**Kick-off: frameless servo motor kit for robot joints**

Our robot-joint customers build their own housings, shafts and bearings. They need a motor without any of these: a three-phase permanent-magnet servo motor, supplied as a loose wound stator and a loose rotor. We plan 10,000 kits a year.

**Ratings**
- 48 V bus, and 2,900 rpm unloaded once warm
- 1.4 N m rated, with 435 W taken in at rated load
- 4.5 N m peak for 3 s, also with the joint blocked

**Fits into**
- The stator is bonded into a metal seat, 85 H7. A shoulder of 84 mm inside diameter may stand at either end of the core.
- The rotor is bonded onto a hollow shaft of 52 mm, which carries the cables of later joints. Customers choose the shaft's metal.
- The joint's bearings hold shaft and seat coaxial within 0.1 mm.
- The housing sheds about 50 W at 1.2 K/W into air of 25 °C.

**Limits**
- Stator height at most 35 mm over everything but the flexible leads
- Kit mass at most 420 g without leads
- Stator and rotor work from -40 to 125 °C. The leads' far ends lie at the drive, between -20 and 85 °C.

**Drive**
- It needs rotor position signals to start and commutate. The joint has its own absolute encoder.
- It has an input for a DIN 44081 over-temperature chain, and must be warned when any one phase overheats, at standstill too.
- Leads are 300 mm long, with keyed plugs for the drive's three-pole power socket and six-pole signal socket.

Brake, earth and safe torque off belong to the joint.

**Cost**

Aim for a factory cost of 110 euros a kit, with tooling spread over three years. Processes and suppliers are open.

**Design reasoning**

## What the ratings ask of the winding

At 48 V, a phase sees 48/√3 = 27.7 V of amplitude. With 10 pole pairs and a flux linkage of 8.7 mWb, it runs unloaded at 27.7/(10 × 0.0087) = 318 rad/s, or 3,040 rpm with hot magnets. Cold magnets are stronger, and I expect about 2,850 rpm.

The same linkage gives 1.5 × 10 × 0.0087 = 0.131 N m per ampere of amplitude. Rated torque takes 10.7 A, or 7.6 A rms, and the drive supplies 7.8 A rms to cover drag in the iron too. I allow 36 A for the peak, since the steel begins to saturate.

The linkage rests on an estimated 0.93 T in the air gap: 0.93 × 0.062 × 0.0133/10 × 120 turns × 0.945 = 8.7 mWb. A back-EMF test must confirm it.

## Poles and teeth between a fixed seat and a fixed shaft

Only 16.5 mm of radius lies between shaft and seat, so the iron that carries flux round the motor must be thin. That calls for many poles.

| Choice | Taken | Alternative | Why it loses |
|---|---|---|---|
| Poles | 18 teeth, 20 poles | 12 teeth, 10 poles | The rotor ring would carry 2.1 T. Doubling its wall adds 45 g, for 422 g in all, and shrinks the bore to 47 mm |
| Winding | One coil a tooth | Distributed, overlapping | Coils 2.8 mm thick, crossing three deep at each end, make the stator about 36.4 mm high |
| Core | 18 loose teeth | One-piece ring | Finished coils stand 0.57 mm apart at the closest, so no winding needle passes |
| Sheet | 0.35 mm | 0.2 mm | 67 sheets a tooth instead of 38, against the cost aim |
| Slot walls | 0.3 mm film | Moulded | Our moulders need 0.8 mm in glass-filled plastic, which brings neighbouring coils within 0.1 mm |
| Coil links | Circuit board | Hand-joined wires | 15 links, a star point and three feeders to sleeve and join by hand |

The core is 38 × 0.35 = 13.3 mm high. A tooth carries about 75 µWb. At 4.4 mm wide that is 1.3 T, and the 2.2 mm yoke carries half the flux at the same density.

## Twenty turns that clear the steel

Each coil has 20 turns of 1 mm enamelled wire, in layers of seven, six and seven that nest in each other's grooves. Stacked square, neighbouring coils would be 0.03 mm apart.

A phase is about 6 m of 0.95 mm copper: 0.0175 × 6/0.709 = 0.15 ohm, or 0.30 ohm between leads. Hot, rated current loses 1.5 × 10.7² × 0.203 = 35 W.

The wire bends over each end of the tooth about a centre 1 mm inside the core, which keeps the heads low. With a straight tooth, its end edge would come within 0.28 mm of the wire. The last two sheets at each end are therefore 0.4 mm narrower on each side, and the bend stays 0.48 mm clear.

## Eighteen teeth, one diameter

If the yoke ends touched, an error of 0.01 mm on each segment would change the diameter by 18 × 0.01/π = 0.057 mm. The outside needs js8, which is ±0.027 mm. I leave 0.05 mm at each seam and let a sizing ring set the diameter: a mandrel presses every tooth's back against it while the seams are laser-welded. Round tongues without undercut lead each tooth into its neighbour. A 0.2 mm bevel keeps the weld below the seat.

The price is 18 small gaps in the magnetic path.

## A rotor without a sleeve

The shaft may be non-magnetic, so the rotor brings its own steel ring, 2.45 mm thick behind each magnet. Twenty magnets of 8 × 2.2 × 14 mm are bonded to flats and crowned to 61.5 mm, leaving an air gap of 0.5 mm.

At 2,900 rpm a magnet pulls outward with 0.00176 × 0.0296 × 304² = 4.8 N. Peak torque shears it with 4.5/0.0286/20 = 7.9 N. On about 100 mm² of bond both are below 0.1 MPa. A sleeve would only use up air gap.

## Connections and warnings at one end

The board stands on the insulators' tabs. Eighteen pilots enter it before the 36 wire ends do. Its coil side carries three Hall latches, which are not drawn; its 59 mm bore brings them under the magnets' ends, so the rotor must enter from the other end.

Three thermistor beads, one a phase, reach between two coils of their own phase. A single bead could miss a blocked joint, where the most current may flow in another phase.

Three 1.5 mm² phase leads and six sensor cores leave along the axis. Each is crimped on conductor and jacket, so the solder joints don't take the flexing. Phase terminals, header and plugs are bought. The terminals are rated for 37 A over 3 s, since a blocked joint may hold one phase at the crest of the drive's 26 A rms; a 30 A type would be 7 A short. They are of copper, and their 1.6 mm pins have 2.0 mm² beside the lead's 1.5 mm².

## Materials and processes at 10,000 kits

| Piece | Material | Process | What it asks of the shape |
|---|---|---|---|
| Laminations, 684 | Electrical steel M270-35A | Progressive die | Three half-sheared pegs; the end sheet is pierced instead |
| Slot liners, 36 | PPSU film | Die cut, folded hot | Constant thickness, inside radius 0.3 mm |
| Insulators, 18 + 18 | PPS-GF40 | Injection moulded | Draft of 0.5°, notches along the pull |
| Coils, 18 | Enamelled copper | Wound on the loose tooth | Ends held by notch and slot |
| Connection board | High-Tg FR4 | Six-layer board | Plated holes of 1.4 mm for 1 mm wire |
| Rotor ring | Steel S355, nickel plated | Turned, flats milled | 0.5 mm lead-in at both ends |
| Magnets, 20 | NdFeB N42SH | Bought | Flat underneath |

## Order of assembly and service

1. Stamp and stack each tooth, add liners and insulators, and wind it.
2. Lay nine teeth into each shell of the sizing ring, close it, weld, bond and gauge.
3. Solder terminals, header and thermistors to the loose board while both faces can be reached.
4. Lower the board over pilots and wires, glue it to the tabs and solder.
5. Bond the magnets in a fixture and balance the rotor.
6. The customer warms the seat and bonds the stator in; 60 K opens even a steel seat by 0.06 mm. The rotor follows on a guide, because the magnets pull hard.

Nothing inside is repairable. A failed stator or rotor is replaced whole.

## Check against the brief

| Target | Verdict |
|---|---|
| 2,900 rpm warm | To be tested: 3,040 rpm worked with hot magnets; about 2,850 when cold |
| 1.4 N m rated | To be tested: hottest coil estimated at 115 °C in air of 25 °C |
| 435 W in | To be tested, with no margin: 381 W out at about 2,600 rpm, and some 50 W of losses |
| 4.5 N m, turning | To be tested, and in doubt from fully hot: 395 W for 3 s heats 114 g of copper by 27 K, past the thermistors' 130 °C |
| 4.5 N m, blocked | Missed on paper: one phase may carry a steady 36 A, and the phase plug is rated for 30 A peak. It must be replaced by a type rated for at least 37 A over 3 s, as the terminals are, and another plug needs a matching socket on the drive |
| Seat, shoulder, shaft | Met: 85 js8, 83.6 mm beyond the core inside the shoulder's 84 mm, bore 52 H7 |
| Coaxial within 0.1 mm | To be tested: 0.5 - 0.1 for the joint - 0.05 for the stator bore's size and place leaves 0.35 mm of gap, before the play in both bonded fits (up to 0.03 mm at the seat) and the rotor's own runout |
| Height 35 mm | Met: 31.2 mm over tabs and terminals |
| Mass 420 g | Met by estimate: 377 g |
| -40 to 125 °C | To be tested, with the magnets under peak current when hot; the board is good for 125 °C. An aluminium seat grows 0.10 mm more than the core between 20 and 125 °C, so the bonds to seat and shaft must be worked out for it |
| Position and heat signals | To be tested: whether the latches switch with the magnets 5.5 mm from the board, and whether each bead warns of its own phase at standstill |
| Leads and plugs | Met for the leads: 300 mm. The signal plug is keyed and has six poles, but the drive's socket must be confirmed as JST SH, and both plugs' ratings checked for -20 to 85 °C. Missed for the phase plug, until a 37 A type and the drive's socket match |
| 110 euros | Not costed; served by stock 0.35 mm sheet, one die family and a single board for all links. Pieces, labour and tooling over 30,000 kits must be priced before release |

Weak spots:
- In air of 40 °C the rated winding would reach the thermistors' 130 °C, so the rating must be stated for 25 °C and lowered above it.
- A peak from fully hot takes the copper to about 142 °C, so the thermistors may end it early. A higher trip would let hotter coils cook the board and its header, which are good for 125 °C. The kit's data sheet, still to be written, must instead have the drive hold full peaks back until the winding is below about 70 °C, reckoned from its current because the thermistors only switch at 130 °C. From there a blocked one's 169 - 115 = 54 K ends at 124 °C; a test of 3 s peaks, turning and blocked, has to confirm this.
- A blocked peak from fully hot takes one phase to about 169 °C. The liners bear 180 °C, but only if the drive ends the peak after 3 s, which the data sheet must ask too.

The model that follows still has the 30 A plug. It holds up the release, since the 4.5 N m peak hangs on it, until a socket for 37 A is agreed for the drive. So does the winding's temperature at the start of a peak, which the brief leaves open and which must be agreed.

design.py (build123d, millimetres) builds the pieces and their assembly, and ends with product, the parts list, where each made piece names the folder of its shop programs. Its other words: bodies: what moves as one, the first standing still; joins: how the copies of a body hold; joints: a tree, each at 0 in the pose drawn; flexible: thin and springy; cables: drawn only; order: each copy with the way it comes from, and how far; show: about six seconds of the product at work; stands: false if it is held, hung or bolted down; mounted: what a wall, door or bench holds; hosted: borne by the machine named in part_of; part_of: the larger machine; yearly: how many are made in a year; spec: the ratings, loads, sizes and flows of such a product; drives: what moves each axis; tolerances: datums, sizes and fits that matter, by piece.

FILE: design.py
"""Frameless servo motor kit 85 x 13 for robot joints: a stator of 18 wound teeth and a rotor of 20 poles, for 48 V.

The joint brings housing, shaft and bearings. The rotor is drawn where it works, in the stator's bore.
"""

from math import cos, degrees, radians, sin, sqrt

from build123d import *


# Stator core. A tooth is drawn along +X, with the motor's axis as Z.
TEETH = 18
TOOTH_ANGLE = 360 / TEETH
STATOR_D = 85  # js8, given by the sizing ring in which the seams are welded; the joint's H7 seat is warmed and bonded over it
BORE_D = 62.5
SHEET = 0.35
SHEETS = 38
STACK = SHEETS * SHEET
SHOE_W = 7.7
GROOVE_W, GROOVE_DEPTH, GROOVE_SLOPE = 2, 0.5, 45  # glue groove in each segment's back
SEAM_BEVEL = 0.2  # keeps the laser weld below the seat
TOOTH_W = 4.4
NARROW_SHEETS, TOOTH_STEP = 2, 0.4  # at each end the tooth steps in, so that its edges stay clear of the wire
YOKE_D = STATOR_D - TOOTH_W  # each way round, the yoke carries half a tooth's flux
SHOE_X = 31.8  # the shoe's back
PUNCH_R = 0.2
TONGUE_R, TONGUE_L = 0.5, 0.4  # round and without undercut: it leads itself into the neighbour's groove
SEAM_GAP = 0.05  # takes up the scatter of the segments' widths; resin fills it behind the weld
YOKE_MIDDLE = (STATOR_D + YOKE_D) / 4
PEG_D, PEG_H, PEG_GRIP = 0.7, 0.15, 0.02  # half-sheared interlocks
PEG_X, PEG_ANGLE = 34, 5.5  # one in the tooth, two in the yoke

# Insulator, drawn on the stack's end face. Its inside corners want R 0.2, and are drawn sharp
LINER, LINER_PLAY = 0.5, 0.05  # from steel to wire, and from steel to insulator
DRAFT = 0.5
SIDE_GAP, MIDDLE_GAP = 0.1, 0.2  # to the seam between teeth, and to the middle of the stack
FLANGE_D, FLANGE_H, FLANGE_R = 62.8, 4.3, 5.7  # stays behind the tooth's face
RIM_D, RIM_H = 83.6, 1  # stays 0.2 inside a step of 0.5 in the seat
CROWN_D, CROWN_H, TAB_T = 83.4, 5.8, 1
TAB_ROOT = 1.7  # thicker toward the coil, to bear a hand's grip
TABS, SLIT, EDGE_R = 3, 1.1, 0.25
NOTCH_Y, NOTCH_W, NOTCH_FLOOR = 2.7, 1.1, 1.8
RAMP_DEPTH, RAMP_W = 0.65, 1.7  # leads the wire from the notch into the first layer
SADDLE_R = TOOTH_W / 2 + LINER
SADDLE_DROP = 1  # the centre of saddle and coil heads lies this far inside the stack
WINDOW_X, WINDOW_D = SHOE_X + LINER, YOKE_D - 2 * LINER
# The one at the board's end also holds the end lead and pilots the board
LEAD_SLOT = 0.96  # wedges the wire
PILOT_AT, PILOT_D, PILOT_OUT = 40.4, 1, 0.8  # enters the board ahead of the wires
POINT = 0.3  # lead-in on pilots and wire ends

# Slot liner. Glass-filled plastic is moulded no thinner than 0.8 here, so the walls in the slot are of film
FILM, FILM_R = 0.3, 0.3  # thickness and inside radius
SHOE_WING, YOKE_WING, YOKE_FOLD = SHOE_W / 2 - TOOTH_W / 2, 4.6, 96.5  # outside lengths, and the fold that follows the yoke
LINER_WEB = sqrt((YOKE_D / 2) ** 2 - (TOOTH_W / 2) ** 2) - SHOE_X

# Coil: enamelled wire, class 200, in layers that nest in each other's grooves; its two ends are stripped and tinned
WIRE_D, WIRE_PITCH = 1.0, 1.03  # 0.95 of copper under grade 1 enamel, drawn as one bare wire
LAYERS = (7, 6, 7)  # turns
NEST = WIRE_PITCH * sin(radians(60))
# At the board's end each turn crosses to the next, and runs on this far to clear the turns beneath
CROSSINGS = (0, 0, 0, 0, 0, 0, 0.8, 0.95, 0.15, 0.15, 0.15, 0.15, 0.6, 2.1, 1.2, 1.2, 1.2, 2, 2)
HEAD_FLAT = 2  # there the outer layer is pressed flat, and stays 0.3 off the board
LAST_TURN_LIFT = 0.75
LEAD_JOG, LEAD_R = 1.05, 2  # the leads step aside into flange and crown
START_RUN, END_RUN = (-0.5, 3.2), (0.3, 3.3)  # between these heights over the stack's end
LEAD_OUT = 0.5  # cut this far beyond the board

# Connection board; angles count from tooth 1
BOARD_D, BOARD_BORE, BOARD_T = CROWN_D, 59, 1.2
COIL_HOLE, PILOT_HOLE = 1.4, 1.3
PHASE_HOLE, LEADS_AT = 1.9, 36
PHASE_ANGLES = {"U": 50, "W": 70, "V": 90}  # between two coil heads
GLUE_LINE = 0.1  # between board and tabs, and under the magnets

# A thermistor for each phase stands on the board, and reaches into a slot between two coils of that phase
THERMISTOR_ANGLES, THERMISTOR_AT = {"W": 270, "V": 330, "U": 30}, 37.7
BEAD_D, BEAD_L, BEAD_DEPTH = 2, 4, 2.5  # its middle lies this far inside the stack
THERMISTOR_WIRE, THERMISTOR_PITCH, THERMISTOR_HOLE = 0.4, 1.4, 0.7

# The leads leave along the axis. Each is crimped on conductor and jacket into a terminal, and only that is soldered.
CABLE_D, CORE_D = 2.4, 0.8  # a phase lead of 1.5 mm2 and a sensor core of AWG28, both in ETFE
CABLE_BEND = 8.5
TERMINAL_PIN, TERMINAL_CRIMP, TERMINAL_GRIP = (1.6, 2.2), (2.4, 2.8), (3, 2.2)  # diameter and length
TERMINAL_H = TERMINAL_CRIMP[1] + TERMINAL_GRIP[1]
CORES, HEADER, HEADER_PITCH, HEADER_PIN, HEADER_HOLE = 6, (8.3, 3, 4), 1.25, (0.45, 1.8), 0.7
HEADER_ANGLE, HEADER_SLANT = 350, -30  # slanted from the radius, to leave the iron room at the coils' ends
PHASE_PLUG, PHASE_SHROUD, PHASE_PLUG_PITCH, PHASE_PIN_D = (11.5, 14, 5.2), (10.4, 6.1, 4.1), 3.5, 2  # MR30
SENSOR_PLUG, SENSOR_PLUG_PITCH = (7, 5, 2.8), 1  # JST SH
# The leads are 300 long and go through the seat first; they are drawn short, lying under the board
PHASE_PLUG_AT, PHASE_PLUG_ANGLE, SENSOR_PLUG_RUN = 35, 12, 10
LANES = {"U": (35.5, -5, 0), "W": (32.5, -26, -1), "V": (39.5, 0, 1)}  # a lead's radius, its bend's skew, and its pole

# Rotor
POLES = 20
AIR_GAP = 0.5
ROTOR_D = BORE_D - 2 * AIR_GAP
ROTOR_BORE = 52  # H7, bonded onto the joint's hollow shaft
RING_D, RING_L, RING_CHAMFER = 57.5, 15, 0.5
MAGNET_W, MAGNET_T, MAGNET_L, MAGNET_EDGE = 8, 2.2, 14, 0.3
FLAT_X = ROTOR_D / 2 - MAGNET_T - GLUE_LINE

# Ratings, with the magnets at 85 C: 120 turns a phase link 8.7 mWb, for 0.131 N m an ampere of amplitude.
# RPM is unloaded (2,850 cold, 3,000 hot), and 2,600 are left at rated torque.
# Copper fills 53% of the slot between the liners: 0.3 ohm between leads and 91% efficiency when cold, 88% when hot.
# Rated torque needs a housing that sheds 50 W at 1.2 K/W. In air of 25 C the hottest coil is then at 115 C, turning or held.
VOLTS, RATED_NM, PEAK_NM, RPM = 48, 1.4, 4.5, 2900

# Places
BOARD_Z = PHASE_PLUG[2] / 2 + CABLE_BEND + TERMINAL_H
STACK_Z = BOARD_Z + BOARD_T + GLUE_LINE + CROWN_H
MIDDLE_Z = STACK_Z + STACK / 2
FIRST_TOOTH = 63.3


def polar(r, angle):
    return r * cos(radians(angle)), r * sin(radians(angle))


def sector(inner_d, outer_d, angle, gap=0.0):
    """A piece of a ring about +X, angle wide, less gap along both its sides."""
    apex = gap / sin(radians(angle / 2))
    with BuildSketch() as piece:
        Circle(outer_d / 2)
        Circle(inner_d / 2, mode=Mode.SUBTRACT)
        x, y = polar(outer_d, angle / 2)
        Polygon((apex, 0), (apex + x, -y), (apex + x, y), align=None, mode=Mode.INTERSECT)
    return piece.sketch


def slots(x, outer_d, y):
    """The two half slots beside a tooth: beyond x, inside outer_d, and outside +-y."""
    with BuildSketch() as pair:
        Circle(outer_d / 2)
        with Locations((x, 0)):
            Rectangle(outer_d, TOOTH_W + 2 * SHOE_W, align=(Align.MIN, Align.CENTER), mode=Mode.INTERSECT)
        Rectangle(2 * outer_d, 2 * y, mode=Mode.SUBTRACT)
        fillet(pair.vertices(), PUNCH_R)
    return pair.sketch


def tooth_profile(step=0.0):
    """Yoke arc, tooth and shoe, the tooth narrower by step on each side; a tongue on one end of the yoke, its groove in the other."""
    with BuildSketch() as profile:
        add(sector(BORE_D, STATOR_D, TOOTH_ANGLE, SEAM_GAP / 2))
        add(slots(SHOE_X, YOKE_D, TOOTH_W / 2 - step), mode=Mode.SUBTRACT)
        add(slots(SHOE_X - TOOTH_W, YOKE_D - TOOTH_W, SHOE_W / 2), mode=Mode.SUBTRACT)
        chamfer(profile.vertices().group_by(Axis.X)[-1], SEAM_BEVEL)
        for side, radius, mode in ((1, TONGUE_R, Mode.ADD), (-1, TONGUE_R + SEAM_GAP, Mode.SUBTRACT)):
            with PolarLocations(YOKE_MIDDLE, 1, side * TOOTH_ANGLE / 2):
                with Locations((0, TONGUE_L - TONGUE_R)):
                    Circle(radius, mode=mode)
        with Locations((STATOR_D / 2, 0)):
            Trapezoid(GROOVE_W, GROOVE_DEPTH, GROOVE_SLOPE, rotation=90, align=(Align.CENTER, Align.MIN), mode=Mode.SUBTRACT)
    return profile.sketch


PEGS = [(PEG_X, 0), polar(YOKE_MIDDLE, -PEG_ANGLE), polar(YOKE_MIDDLE, PEG_ANGLE)]


def pegged_sheet(profile):
    """Its three pegs press into the pits of the next sheet."""
    with BuildPart() as sheet:
        extrude(profile, amount=SHEET)
        with BuildSketch(Plane.XY.offset(SHEET)):
            with Locations(*PEGS):
                Circle(PEG_D / 2)
        extrude(amount=PEG_H)
        with BuildSketch():
            with Locations(*PEGS):
                Circle((PEG_D - PEG_GRIP) / 2)
        extrude(amount=PEG_H, mode=Mode.SUBTRACT)
    return sheet.part


def make_lamination():
    return pegged_sheet(tooth_profile())


def make_narrow_lamination():
    """Lies at the stack's ends, where the wire bends over the tooth."""
    return pegged_sheet(tooth_profile(step=TOOTH_STEP))


def make_end_lamination():
    """Narrow too, and pierced for the last pegs, so that the stack ends flat."""
    with BuildPart() as sheet:
        with BuildSketch():
            add(tooth_profile(step=TOOTH_STEP))
            with Locations(*PEGS):
                Circle((PEG_D - PEG_GRIP) / 2, mode=Mode.SUBTRACT)
        extrude(amount=SHEET)
    return sheet.part


def tabs():
    """The crown of tabs at its full thickness."""
    with BuildPart() as crown:
        with BuildSketch(Plane.XY.offset(RIM_H)):
            with PolarLocations(0, TABS, -TOOTH_ANGLE / TABS, TOOTH_ANGLE):
                add(sector(WINDOW_D, CROWN_D, TOOTH_ANGLE / TABS, SLIT / 2))
        extrude(amount=CROWN_H - RIM_H, taper=DRAFT)
        fillet(crown.edges().group_by(Axis.Z)[-1].filter_by(GeomType.LINE), EDGE_R)
    return crown.part


def make_slot_liner():
    """A channel of film on the shoe's back, the tooth's flank and the yoke; turned over, it lines the tooth's other side."""
    heel, toe = Vector(SHOE_X, TOOTH_W / 2), Vector(SHOE_X + LINER_WEB, TOOTH_W / 2)
    with BuildPart() as liner:
        with BuildSketch():
            with BuildLine() as back:
                FilletPolyline(heel + (0, SHOE_WING), heel, toe, toe + polar(YOKE_WING, YOKE_FOLD), radius=FILM_R + FILM)
                offset(back.line, FILM, side=Side.LEFT)
            make_face()
        extrude(amount=STACK / 2, both=True)
    return liner.part


def make_insulator():
    """An end of the bobbin."""
    with BuildSketch() as window:
        Circle(WINDOW_D / 2)
        with Locations((WINDOW_X, 0)):
            Rectangle(WINDOW_D, WINDOW_D, align=(Align.MIN, Align.CENTER), mode=Mode.INTERSECT)
    with BuildSketch() as cheeks:
        add(sector(FLANGE_D, CROWN_D - 2 * TAB_T, TOOTH_ANGLE, SIDE_GAP))
        add(window.sketch, mode=Mode.SUBTRACT)
    flange = cheeks.faces().sort_by(Axis.X)[0]
    with BuildPart() as half:
        # Round saddle over the tooth
        with BuildPart():
            extrude(window.sketch, amount=SADDLE_R)
            with BuildSketch(Plane.YZ):
                with Locations((0, -SADDLE_DROP)):
                    Circle(SADDLE_R)
            extrude(amount=STATOR_D / 2, mode=Mode.INTERSECT)
        # Rim on the yoke, cut back at its ends, where the gate's stub is out of the seat's way
        with BuildSketch():
            add(cheeks.sketch)
            add(sector(CROWN_D - 2 * TAB_T, RIM_D, TOOTH_ANGLE, SLIT / 2))
        extrude(amount=RIM_H)
        # Lips that fill the tooth's steps behind the liners, and locate the piece
        with BuildSketch():
            add(slots(SHOE_X + LINER_PLAY, YOKE_D - 2 * LINER_PLAY, TOOTH_W / 2 - TOOTH_STEP + LINER_PLAY))
            Rectangle(STATOR_D, TOOTH_W - LINER_PLAY, mode=Mode.INTERSECT)
        extrude(amount=LINER_PLAY - NARROW_SHEETS * SHEET)
        # Legs beside the shoe's tips
        with BuildSketch():
            add(flange)
            Rectangle(STATOR_D, SHOE_W + 2 * LINER_PLAY, mode=Mode.SUBTRACT)
        extrude(amount=MIDDLE_GAP - STACK / 2, taper=DRAFT)
        # Crown of tabs
        with BuildPart():
            add(tabs())
            with Locations((0, 0, (RIM_H + CROWN_H) / 2)):
                Cone(CROWN_D / 2 - TAB_ROOT, CROWN_D / 2 - TAB_T, CROWN_H - RIM_H, rotation=(0, 0, 180), mode=Mode.SUBTRACT)
        # Arched inner flange
        with BuildPart():
            with BuildSketch(Plane.XY.offset(RIM_H)):
                add(flange)
            extrude(amount=FLANGE_H, taper=DRAFT)
            with BuildSketch(Plane.YZ):
                with Locations((0, FLANGE_H - FLANGE_R)):
                    Circle(FLANGE_R)
            extrude(amount=STATOR_D / 2, mode=Mode.INTERSECT)
        # Notch and ramp for the start lead
        with BuildSketch(Plane.YZ):
            with Locations((-NOTCH_Y, NOTCH_FLOOR)):
                RectangleRounded(NOTCH_W, FLANGE_H, EDGE_R, align=(Align.CENTER, Align.MIN))
        extrude(amount=WINDOW_X, mode=Mode.SUBTRACT)
        with BuildSketch(Plane.XZ.offset(NOTCH_Y - NOTCH_W / 2)):
            back = WINDOW_X - RAMP_DEPTH
            Polygon((WINDOW_X, START_RUN[0]), (WINDOW_X, FLANGE_H), (back, FLANGE_H), (back, NOTCH_FLOOR), align=None)
        extrude(amount=RAMP_W, mode=Mode.SUBTRACT)
    return half.part


def leg(layer, place, side):
    """Where a wire lies in the slot on that side of its tooth."""
    return Vector(WINDOW_X + WIRE_D / 2 + place * WIRE_PITCH, side * (SADDLE_R + WIRE_D / 2 + layer * NEST))


TURNS = [(layer, count - 0.5 - k if layer % 2 else k) for layer, count in enumerate(LAYERS) for k in range(count)]
START_LEAD = Vector(leg(0, 0, 1).X - LEAD_JOG, NOTCH_Y)
END_LEAD = leg(*TURNS[-1], -1) + Vector(LEAD_JOG, 0)


def make_terminal_insulator():
    """The bobbin's other end, turned over: its tabs carry the board, one with a pilot and one with a slot for the end lead."""
    with BuildPart() as half:
        add(make_insulator())
        add(tabs())
        with BuildSketch(Plane.XZ.offset(END_LEAD.Y)):
            back = END_LEAD.X + WIRE_D / 2
            mouth = back - 2 * LEAD_JOG
            Polygon((mouth, 0), (back - LEAD_JOG, 0), (back, END_RUN[1] - LEAD_R / 4), (back, CROWN_H), (mouth, CROWN_H), align=None)
        extrude(amount=LEAD_SLOT / 2, both=True, mode=Mode.SUBTRACT)
        with Locations((PILOT_AT, 0, CROWN_H)):
            Cylinder(PILOT_D / 2, GLUE_LINE + BOARD_T + PILOT_OUT, align=(Align.CENTER, Align.CENTER, Align.MIN))
        chamfer(half.edges().group_by(Axis.Z)[-1], POINT)
    return half.part


def lead_run(spot, in_slot, run):
    """The corners of a lead, from its tip at spot to the mouth of the slot."""
    tip = BOARD_Z - LEAD_OUT - MIDDLE_Z
    return [spot + (0, 0, tip), spot - (0, 0, STACK / 2 + run[1]), in_slot - (0, 0, STACK / 2 + run[0])]


def coil_path():
    """The wire's middle from the start lead to the end lead, with z = 0 halfway up the stack."""
    up = Vector(0, 0, 1)
    head = STACK / 2 - SADDLE_DROP
    legs = [leg(*turn, side) for turn in TURNS for side in (1, -1)]
    heights = [z for lift in CROSSINGS for z in (head, -head - lift)] + [head + LAST_TURN_LIFT]
    with BuildLine() as path:
        FilletPolyline(*lead_run(START_LEAD, legs[0], START_RUN), legs[0] + up * head, radius=LEAD_R)
        for k, (here, there, z) in enumerate(zip(legs, legs[1:], heights)):
            if k:
                Line(here + up * heights[k - 1], here + up * z)
            if z < 0 and k // 2 >= sum(LAYERS[:-1]):
                across = (there - here).normalized() * HEAD_FLAT / 2
                crest = (here + there) / 2 + up * (z - ((there - here).length - HEAD_FLAT) / 2)
                TangentArc(here + up * z, crest - across, tangent=-up)
                Line(crest - across, crest + across)
                TangentArc(crest + across, there + up * z, tangent=across)
            else:
                TangentArc(here + up * z, there + up * z, tangent=up * z)
        FilletPolyline(legs[-1] + up * heights[-1], *reversed(lead_run(END_LEAD, legs[-1], END_RUN)), radius=LEAD_R)
    return path.wire()


def make_coil():
    with BuildPart() as coil:
        path = coil_path()
        with BuildSketch(Plane(path @ 0)):
            Circle(WIRE_D / 2)
        sweep(path=path)
        chamfer(coil.edges().group_by(Axis.Z)[0], POINT)
    return coil.part


# Places on the board's outer face
TERMINAL_PLACES = [Rot(0, 0, angle) * Pos(LEADS_AT, 0) for angle in PHASE_ANGLES.values()]
THERMISTOR_PLACES = [Rot(0, 0, angle) * Pos(THERMISTOR_AT, 0) for angle in THERMISTOR_ANGLES.values()]
HEADER_PLACE = Rot(0, 0, HEADER_ANGLE) * Pos(LEADS_AT, 0) * Rot(0, 0, HEADER_SLANT)


def make_connection_board():
    """Joins the 36 coil ends into a star, and carries the Hall latches and the thermistors. It fits in any of 18 positions."""
    with BuildPart() as board:
        with BuildSketch():
            Circle(BOARD_D / 2)
            Circle(BOARD_BORE / 2, mode=Mode.SUBTRACT)
            with PolarLocations(0, TEETH):
                with Locations(START_LEAD, END_LEAD):
                    Circle(COIL_HOLE / 2, mode=Mode.SUBTRACT)
            with PolarLocations(PILOT_AT, TEETH):
                Circle(PILOT_HOLE / 2, mode=Mode.SUBTRACT)
            with Locations(*TERMINAL_PLACES):
                Circle(PHASE_HOLE / 2, mode=Mode.SUBTRACT)
            with Locations(*THERMISTOR_PLACES):
                with GridLocations(THERMISTOR_PITCH, 0, 2, 1):
                    Circle(THERMISTOR_HOLE / 2, mode=Mode.SUBTRACT)
            with Locations(HEADER_PLACE):
                with GridLocations(HEADER_PITCH, 0, CORES, 1):
                    Circle(HEADER_HOLE / 2, mode=Mode.SUBTRACT)
        extrude(amount=BOARD_T)
    return board.part


def make_rotor_ring():
    """The magnets' back iron, with a flat for each magnet."""
    with BuildPart() as ring:
        with BuildSketch(Plane.XZ) as wall:
            with Locations((ROTOR_BORE / 2, 0)):
                Rectangle((RING_D - ROTOR_BORE) / 2, RING_L, align=(Align.MIN, Align.CENTER))
            chamfer(wall.vertices(), RING_CHAMFER)
        revolve(axis=Axis.Z)
        with PolarLocations(FLAT_X, POLES):
            Box(MAGNET_T, 2 * MAGNET_W, RING_L, align=(Align.MIN, Align.CENTER, Align.CENTER), mode=Mode.SUBTRACT)
    return ring.part


def make_magnet():
    """Flat underneath, crowned to the rotor's diameter."""
    with BuildPart() as magnet:
        with BuildSketch():
            with Locations((FLAT_X + GLUE_LINE, 0)):
                Rectangle(2 * MAGNET_T, MAGNET_W, align=(Align.MIN, Align.CENTER))
            Circle(ROTOR_D / 2, mode=Mode.INTERSECT)
        extrude(amount=MAGNET_L / 2, both=True)
        fillet(magnet.edges(), MAGNET_EDGE)
    return magnet.part


def make_thermistor():
    """A sleeved bead on two leads; the rounded coil heads lead it into the slot, and filled epoxy bonds it to both coils."""
    middle = STACK_Z + BEAD_DEPTH - BOARD_Z
    with BuildPart() as thermistor:
        with Locations((0, 0, middle)):
            Cylinder(BEAD_D / 2, BEAD_L)
        fillet(thermistor.edges().filter_by(GeomType.CIRCLE), BEAD_D / 3)
        with BuildSketch(Plane.XY.offset(-LEAD_OUT)):
            with GridLocations(THERMISTOR_PITCH, 0, 2, 1):
                Circle(THERMISTOR_WIRE / 2)
        extrude(amount=middle + LEAD_OUT)
    return thermistor.part


def make_phase_terminal():
    """A pin for the board, a crimp on the conductor that seats on the pad, and a grip on the jacket."""
    with BuildPart() as terminal:
        Cylinder(TERMINAL_PIN[0] / 2, TERMINAL_PIN[1], align=(Align.CENTER, Align.CENTER, Align.MIN))
        chamfer(terminal.edges().group_by(Axis.Z)[-1], POINT)
        Cylinder(TERMINAL_CRIMP[0] / 2, TERMINAL_H, align=(Align.CENTER, Align.CENTER, Align.MAX))
        with Locations((0, 0, -TERMINAL_CRIMP[1])):
            Cylinder(TERMINAL_GRIP[0] / 2, TERMINAL_GRIP[1], align=(Align.CENTER, Align.CENTER, Align.MAX))
        with Locations((0, 0, -TERMINAL_H)):
            Cylinder(CABLE_D / 2, TERMINAL_GRIP[1] / 2, align=(Align.CENTER, Align.CENTER, Align.MIN), mode=Mode.SUBTRACT)
    return terminal.part


def make_sensor_header():
    """Six contacts, each crimped on a core and its insulation, and latched in one body."""
    with BuildPart() as header:
        Box(*HEADER, align=(Align.CENTER, Align.CENTER, Align.MAX))
        with GridLocations(HEADER_PITCH, 0, CORES, 1):
            Cylinder(HEADER_PIN[0] / 2, HEADER_PIN[1], align=(Align.CENTER, Align.CENTER, Align.MIN))
        with BuildSketch(Plane.XY.offset(-HEADER[2])):
            with GridLocations(HEADER_PITCH, 0, CORES, 1):
                Circle(CORE_D / 2)
        extrude(amount=HEADER[2] / 4, mode=Mode.SUBTRACT)
    return header.part


def make_phase_plug():
    """Three pins in a shroud that is keyed by two cut corners."""
    width, length, height = PHASE_PLUG
    mouth_w, depth, mouth_h = PHASE_SHROUD
    with BuildPart() as plug:
        Box(width, length, height, align=(Align.CENTER, Align.MIN, Align.CENTER))
        chamfer(plug.edges().filter_by(Axis.Y).group_by(Axis.Z)[-1], height / 4)
        with BuildSketch(Plane.XZ.offset(-length)) as mouth:
            Rectangle(mouth_w, mouth_h)
            chamfer(mouth.vertices().group_by(Axis.Y)[-1], mouth_h / 4)
            with GridLocations(PHASE_PLUG_PITCH, 0, len(PHASE_ANGLES), 1):
                Circle(PHASE_PIN_D / 2, mode=Mode.SUBTRACT)
        extrude(amount=depth, mode=Mode.SUBTRACT)
    return plug.part


def make_sensor_plug():
    """Six sockets in a body that is keyed by a rib on each side."""
    width, length, height = SENSOR_PLUG
    with BuildPart() as plug:
        Box(width, length, height, align=(Align.CENTER, Align.MIN, Align.CENTER))
        Box(width + SENSOR_PLUG_PITCH, length, height / 3, align=(Align.CENTER, Align.MIN, Align.MIN))
        with BuildSketch(Plane.XZ.offset(-length)):
            with GridLocations(SENSOR_PLUG_PITCH, 0, CORES, 1):
                Rectangle(SENSOR_PLUG_PITCH / 2, SENSOR_PLUG_PITCH)
        extrude(amount=length / 2, mode=Mode.SUBTRACT)
    return plug.part


BOARD_PLACE = Location((0, 0, BOARD_Z), (0, 0, FIRST_TOOTH))
PHASE_PLUG_PLACE = Rot(0, 0, FIRST_TOOTH + PHASE_PLUG_ANGLE) * Pos(PHASE_PLUG_AT, PHASE_PLUG[1] / 2, PHASE_PLUG[2] / 2) * Rot(0, 0, 180)
SENSOR_PLUG_PLACE = BOARD_PLACE * HEADER_PLACE * Pos(0, -SENSOR_PLUG_RUN, SENSOR_PLUG[2] / 2 - BOARD_Z) * Rot(0, 0, 180)
FULL_LEVELS = range(NARROW_SHEETS, SHEETS - NARROW_SHEETS)
NARROW_LEVELS = [k for k in range(SHEETS - 1) if k not in FULL_LEVELS]

if __name__ == "__main__":
    lamination, narrow_lamination, end_lamination = make_lamination(), make_narrow_lamination(), make_end_lamination()
    liner, insulator, terminal_insulator, coil = make_slot_liner(), make_insulator(), make_terminal_insulator(), make_coil()
    magnet, terminal, thermistor = make_magnet(), make_phase_terminal(), make_thermistor()
    teeth = [Rot(0, 0, FIRST_TOOTH + k * TOOTH_ANGLE) for k in range(TEETH)]
    poles = [Location((0, 0, MIDDLE_Z), (0, 0, k * 360 / POLES)) for k in range(POLES)]
    assembly = Compound(children=[
        *[tooth * Pos(0, 0, STACK_Z + k * SHEET) * lamination for tooth in teeth for k in FULL_LEVELS],  # Lamination
        *[tooth * Pos(0, 0, STACK_Z + k * SHEET) * narrow_lamination for tooth in teeth for k in NARROW_LEVELS],  # Narrow lamination
        *[tooth * Pos(0, 0, STACK_Z + STACK - SHEET) * end_lamination for tooth in teeth],  # End lamination
        *[tooth * Pos(0, 0, MIDDLE_Z) * Rot(over, 0, 0) * liner for tooth in teeth for over in (0, 180)],  # Slot liner
        *[tooth * Pos(0, 0, STACK_Z + STACK) * insulator for tooth in teeth],  # Insulator
        *[tooth * Pos(0, 0, STACK_Z) * Rot(180, 0, 0) * terminal_insulator for tooth in teeth],  # Terminal insulator
        *[tooth * Pos(0, 0, MIDDLE_Z) * coil for tooth in teeth],  # Stator coil
        BOARD_PLACE * make_connection_board(),  # Connection board-1
        *[BOARD_PLACE * place * thermistor for place in THERMISTOR_PLACES],  # Winding thermistor
        *[BOARD_PLACE * place * terminal for place in TERMINAL_PLACES],  # Phase terminal
        BOARD_PLACE * HEADER_PLACE * make_sensor_header(),  # Sensor header-1
        Location((0, 0, MIDDLE_Z)) * make_rotor_ring(),  # Rotor ring-1
        *[pole * magnet for pole in poles[::2]],  # North magnet
        *[pole * magnet for pole in poles[1::2]],  # South magnet
        PHASE_PLUG_PLACE * make_phase_plug(),  # Phase plug-1
        SENSOR_PLUG_PLACE * make_sensor_plug(),  # Sensor plug-1
    ])


def stack_of(tooth):
    """The sheets of a tooth, from the board's end up."""
    full = [f"Lamination-{tooth * len(FULL_LEVELS) + k + 1}" for k in range(len(FULL_LEVELS))]
    narrow = [f"Narrow lamination-{tooth * len(NARROW_LEVELS) + k + 1}" for k in range(len(NARROW_LEVELS))]
    return [*narrow[:NARROW_SHEETS], *full, *narrow[NARROW_SHEETS:], f"End lamination-{tooth + 1}"]


def liners_of(tooth):
    return [f"Slot liner-{2 * tooth + side}" for side in (1, 2)]


def tooth_joins(tooth):
    sheets, coil, after = stack_of(tooth), f"Stator coil-{tooth + 1}", (tooth + 1) % TEETH
    upper, lower = f"Insulator-{tooth + 1}", f"Terminal insulator-{tooth + 1}"
    return [
        *[[below, above, "press"] for below, above in zip(sheets, sheets[1:])],
        # A laser weld, 0.4 deep, runs down the seam to the next tooth; it takes every sheet, and three are listed
        *[[sheets[k], stack_of(after)[k], "weld"] for k in (0, SHEETS // 2, -1)],
        # Epoxy bonds the board to the tabs. The resin that bonds stack, liners, insulators and coils is not drawn
        [lower, "Connection board-1", "glue"],
        *[[liner, coil, "glue"] for liner in liners_of(tooth)],
        [upper, sheets[-1], "glue"],
        [lower, sheets[0], "glue"],
        [coil, upper, "glue"],
        [coil, lower, "glue"],
        [coil, "Connection board-1", "solder"],
    ]


def tooth_steps(tooth):
    sheets = stack_of(tooth)
    return [
        # The die stacks the sheets as it blanks them; here they are put one by one
        {"put": [sheets[-1]]},
        *[{"put": [sheet], "from": [0, 0, -1], "travel": 5} for sheet in reversed(sheets[:-1])],
        {"put": liners_of(tooth), "from": [0, 0, 1], "travel": STACK + 1},
        {"put": [f"Insulator-{tooth + 1}"], "from": [0, 0, 1], "travel": STACK},
        {"put": [f"Terminal insulator-{tooth + 1}"], "from": [0, 0, -1], "travel": STACK},
        {"put": [f"Stator coil-{tooth + 1}"], "in_place": "wound"},
    ]


def across_seam(tooth):
    """The way from which a tooth comes square onto the one before it."""
    return [*polar(1, FIRST_TOOTH + (tooth - 0.5) * TOOTH_ANGLE + 90), 0]


def half_ring(first):
    """Nine wound teeth, laid tongue in groove into one shell of the sizing ring, on its level ledge."""
    others = range(first + 1, first + TEETH // 2)
    return [{"put": [f"@tooth {first + 1}"]}, *[{"put": [f"@tooth {k + 1}"], "from": across_seam(k), "travel": 20} for k in others]]


def cable_point(place, spot, way):
    """A point of a cable and its direction, both given in the coordinates of place."""
    at = (place * Pos(spot)).position
    return ["stator", list(at), list((place * Pos(Vector(spot) + way)).position - at)]


def phase_lead(phase, place):
    """Out of its terminal along the axis, round one bend, and in its lane under the board to its pole of the plug."""
    radius, skew, pole = LANES[phase]
    centre = BOARD_PLACE * place * Rot(0, 0, skew) * Pos(0, -CABLE_BEND, -TERMINAL_H)
    lane = range(PHASE_ANGLES[phase] - 30, PHASE_PLUG_ANGLE + 25, -20)
    return [
        *[cable_point(centre * Rot(-angle, 0, 0), (0, CABLE_BEND, 0), (0, 0, -1)) for angle in (0, 45, 90)],
        *[cable_point(Rot(0, 0, FIRST_TOOTH + angle), (radius, 0, PHASE_PLUG[2] / 2), (0, -1, 0)) for angle in lane],
        cable_point(PHASE_PLUG_PLACE, (-pole * PHASE_PLUG_PITCH, 0, 0), (0, 1, 0)),
    ]


def sensor_core(pole):
    """Out of the header along the axis, and round one bend to the same pole of the plug."""
    header, across = BOARD_PLACE * HEADER_PLACE, pole - (CORES - 1) / 2
    return [
        cable_point(header, (across * HEADER_PITCH, 0, -HEADER[2]), (0, 0, -1)),
        cable_point(SENSOR_PLUG_PLACE, (-across * SENSOR_PLUG_PITCH, 0, 0), (0, 1, 0)),
    ]


MAGNETS = [f"{('North', 'South')[k % 2]} magnet-{k // 2 + 1}" for k in range(POLES)]
TERMINALS = [f"Phase terminal-{k + 1}" for k in range(len(PHASE_ANGLES))]
THERMISTORS = [f"Winding thermistor-{k + 1}" for k in range(len(THERMISTOR_ANGLES))]
# A sheet is measured from its back, which lies on the sizing ring; two ends at their limits just close the seam's gap
SHEET_BACK = [*polar(STATOR_D / 2, PEG_ANGLE), SHEET / 2]
SHEET_END = [*polar(YOKE_D / 2 + PUNCH_R, TOOTH_ANGLE / 2 - degrees(SEAM_GAP / YOKE_D)), SHEET / 2]
SHEET_TOLERANCES = {
    "general": "ISO 2768-fH", "datums": [[YOKE_MIDDLE, 0, 0], SHEET_BACK],
    "features": [{"at": [BORE_D / 2, 0, SHEET / 2], "size": [-0.05, 0.05]}, {"at": SHEET_END, "place": SEAM_GAP / 2}],
}

product = {
    "name": "Frameless servo motor kit 85 x 13 for robot joints",
    "yearly": 10000,
    "part_of": "robot joint",
    "stands": False,
    # The joint's housing holds the backs of all sheets; one of each tooth is listed
    "mounted": [stack_of(tooth)[0] for tooth in range(TEETH)],
    "pieces": {
        "Lamination": {"folder": "lamination", "material": "electrical steel M270-35A", "finish": "steel"},
        "Narrow lamination": {"folder": "narrow_lamination", "material": "electrical steel M270-35A", "finish": "steel"},
        "End lamination": {"folder": "end_lamination", "material": "electrical steel M270-35A", "finish": "steel"},
        # The film bears 180 C for good, and the insulators 200 C
        "Slot liner": {"folder": "slot_liner", "material": "PPSU", "finish": "black plastic"},
        "Insulator": {"folder": "insulator", "material": "PPS-GF40", "finish": "black plastic"},
        "Terminal insulator": {"folder": "terminal_insulator", "material": "PPS-GF40", "finish": "black plastic"},
        "Stator coil": {"folder": "stator_coil", "material": "copper", "finish": "copper", "flexible": True},
        # High-Tg laminate, for 125 C
        "Connection board": {"folder": "connection_board", "material": "FR4", "finish": "green plastic"},
        "Rotor ring": {"folder": "rotor_ring", "material": "structural steel S355", "finish": "nickel"},
        "North magnet": {"bought": "NdFeB N42SH loaf magnet 8 x 2.2 x 14, north outward, nickel plated", "material": "NdFeB", "finish": "nickel", "grams": 1.76},
        "South magnet": {"bought": "NdFeB N42SH loaf magnet 8 x 2.2 x 14, south outward, nickel plated", "material": "NdFeB", "finish": "nickel", "grams": 1.76},
        "Winding thermistor": {"bought": "PTC thermistor bead, DIN 44081, trips at 130 C, sleeved for 2.5 kV", "material": "epoxy", "finish": "blue plastic", "grams": 0.05},
        "Phase terminal": {"bought": "board-in crimp terminal with insulation grip, 1.5 mm2, 37 A for 3 s, tinned copper", "material": "copper", "finish": "tin", "grams": 0.15},
        "Sensor header": {"bought": "board-in crimp connector, 6 poles, 1.25 pitch, AWG28, 1 A, 125 C", "material": "PA6-GF30", "finish": "white plastic", "grams": 0.2},
        "Phase plug": {"bought": "MR30-M keyed plug, 3 poles, 500 V, 15 A, 30 A peak", "material": "PA6", "finish": "black plastic", "grams": 1.5},
        "Sensor plug": {"bought": "JST SHR-06V-S-B keyed plug, 6 poles, 50 V, 1 A", "material": "PBT-GF30", "finish": "white plastic", "grams": 0.1},
    },
    # The magnets are bonded with heat-resistant epoxy in a fixture that sets their diameter, then balanced to G2.5
    "bodies": {"stator": [], "rotor": ["Rotor ring-1", *MAGNETS]},
    "joins": [
        *[join for tooth in range(TEETH) for join in tooth_joins(tooth)],
        *[[name, "Connection board-1", "solder"] for name in (*TERMINALS, *THERMISTORS, "Sensor header-1")],
        *[[name, f"Stator coil-{int(angle // TOOTH_ANGLE) + k}", "glue"] for name, angle in zip(THERMISTORS, THERMISTOR_ANGLES.values()) for k in (1, 2)],
        *[[name, "Rotor ring-1", "glue"] for name in MAGNETS],
    ],
    # The rotor is sold loose, and only the joint's bearings keep it in place; it is drawn fitted
    "joints": [{"name": "rotor", "type": "hinge", "on": "stator", "moves": "rotor", "at": [0, 0, MIDDLE_Z], "axis": [0, 0, 1], "hosted": True}],
    "drives": [{"joint": "rotor", "by": ["Stator coil-1", "Rotor ring-1"], "rated": RATED_NM, "peak": PEAK_NM, "speed": RPM * 6, "brake": False}],
    # Phases U, W, V: from the joint's 48 V servo drive, 7.8 A rms rated and 26 A at peak, by the phase plug and three
    #   leads of 1.5 mm2 to the board's terminals; six coils a phase in series; the star point is a plane of the board.
    # 5 V, 20 mA: from the same drive, by the sensor plug and six cores to the board's header; it feeds three Hall latches,
    #   whose outputs go to the drive's commutation inputs. The three thermistors, in series, go to its PTC input.
    # Brake, absolute encoder, earth and safe torque off belong to the joint.
    "cables": [
        *[{"d": CABLE_D, "finish": "black plastic", "through": phase_lead(phase, place)} for phase, place in zip(PHASE_ANGLES, TERMINAL_PLACES)],
        *[{"d": CORE_D, "finish": "black plastic", "through": sensor_core(pole)} for pole in range(CORES)],
    ],
    "order": [
        *[{"group": f"tooth {tooth + 1}", "steps": tooth_steps(tooth)} for tooth in range(TEETH)],
        # The two shells close to a bore that is lapped to give 85.00 after welding. A mandrel presses each tooth's back against
        # it while the seams are welded through windows and the resin cures, so that the tool gives diameter and roundness.
        # Every stator is then gauged: outside 85 js8, round within 0.04; bore 62.5 +-0.05, coaxial within 0.05.
        *half_ring(0),
        {"group": "half ring", "steps": half_ring(TEETH // 2)},
        {"put": ["@half ring"], "from": across_seam(TEETH // 2), "travel": 20},
        # Terminals, header and thermistors are soldered while both faces of the board can be reached
        {"group": "board", "steps": [
            {"put": ["Connection board-1"]},
            {"put": [*TERMINALS, "Sensor header-1"], "from": [0, 0, -1], "travel": 5},
            {"put": THERMISTORS, "from": [0, 0, 1], "travel": 5},
        ]},
        {"put": ["@board"], "from": [0, 0, -1], "travel": 15},
        {"put": ["Phase plug-1", "Sensor plug-1"], "from": [0, 0, -1], "travel": 10},
        {"group": "rotor", "steps": [
            {"put": ["Rotor ring-1"]},
            *[{"put": [name], "from": [*polar(1, k * 360 / POLES), 0], "travel": 10} for k, name in enumerate(MAGNETS)],
        ]},
        # This step is the joint builder's, on a guide, since the magnets pull hard
        {"put": ["@rotor"], "from": [0, 0, 1], "travel": 30},
    ],
    "show": [
        {"move": {"rotor": 135}, "seconds": 1.5},
        {"move": {"rotor": -45}, "seconds": 1.5},
        {"move": {"rotor": 720}, "seconds": 3},
    ],
    "tolerances": {
        **{name: SHEET_TOLERANCES for name in ("Lamination", "Narrow lamination", "End lamination")},
        "Rotor ring": {"general": "ISO 2768-fH", "datums": [[ROTOR_BORE / 2, 0, 0], [ROTOR_BORE / 2 + 1, 0, RING_L / 2]],
                       "features": [{"at": [ROTOR_BORE / 2, 0, 0], "size": "H7", "ra": 1.6}, {"at": [FLAT_X, 0, 0], "place": 0.03}]},
    },
    "spec": {
        "grams": 377,
        "volts": VOLTS,
        "watts": 435,  # taken in at rated load
        "rpm": RPM,
        "celsius": [-40, 125],  # of stator and rotor; the plugs lie at the drive, between -20 and 85
        "loads": [{"joint": "rotor", "newton_metres": PEAK_NM}],
    },
}
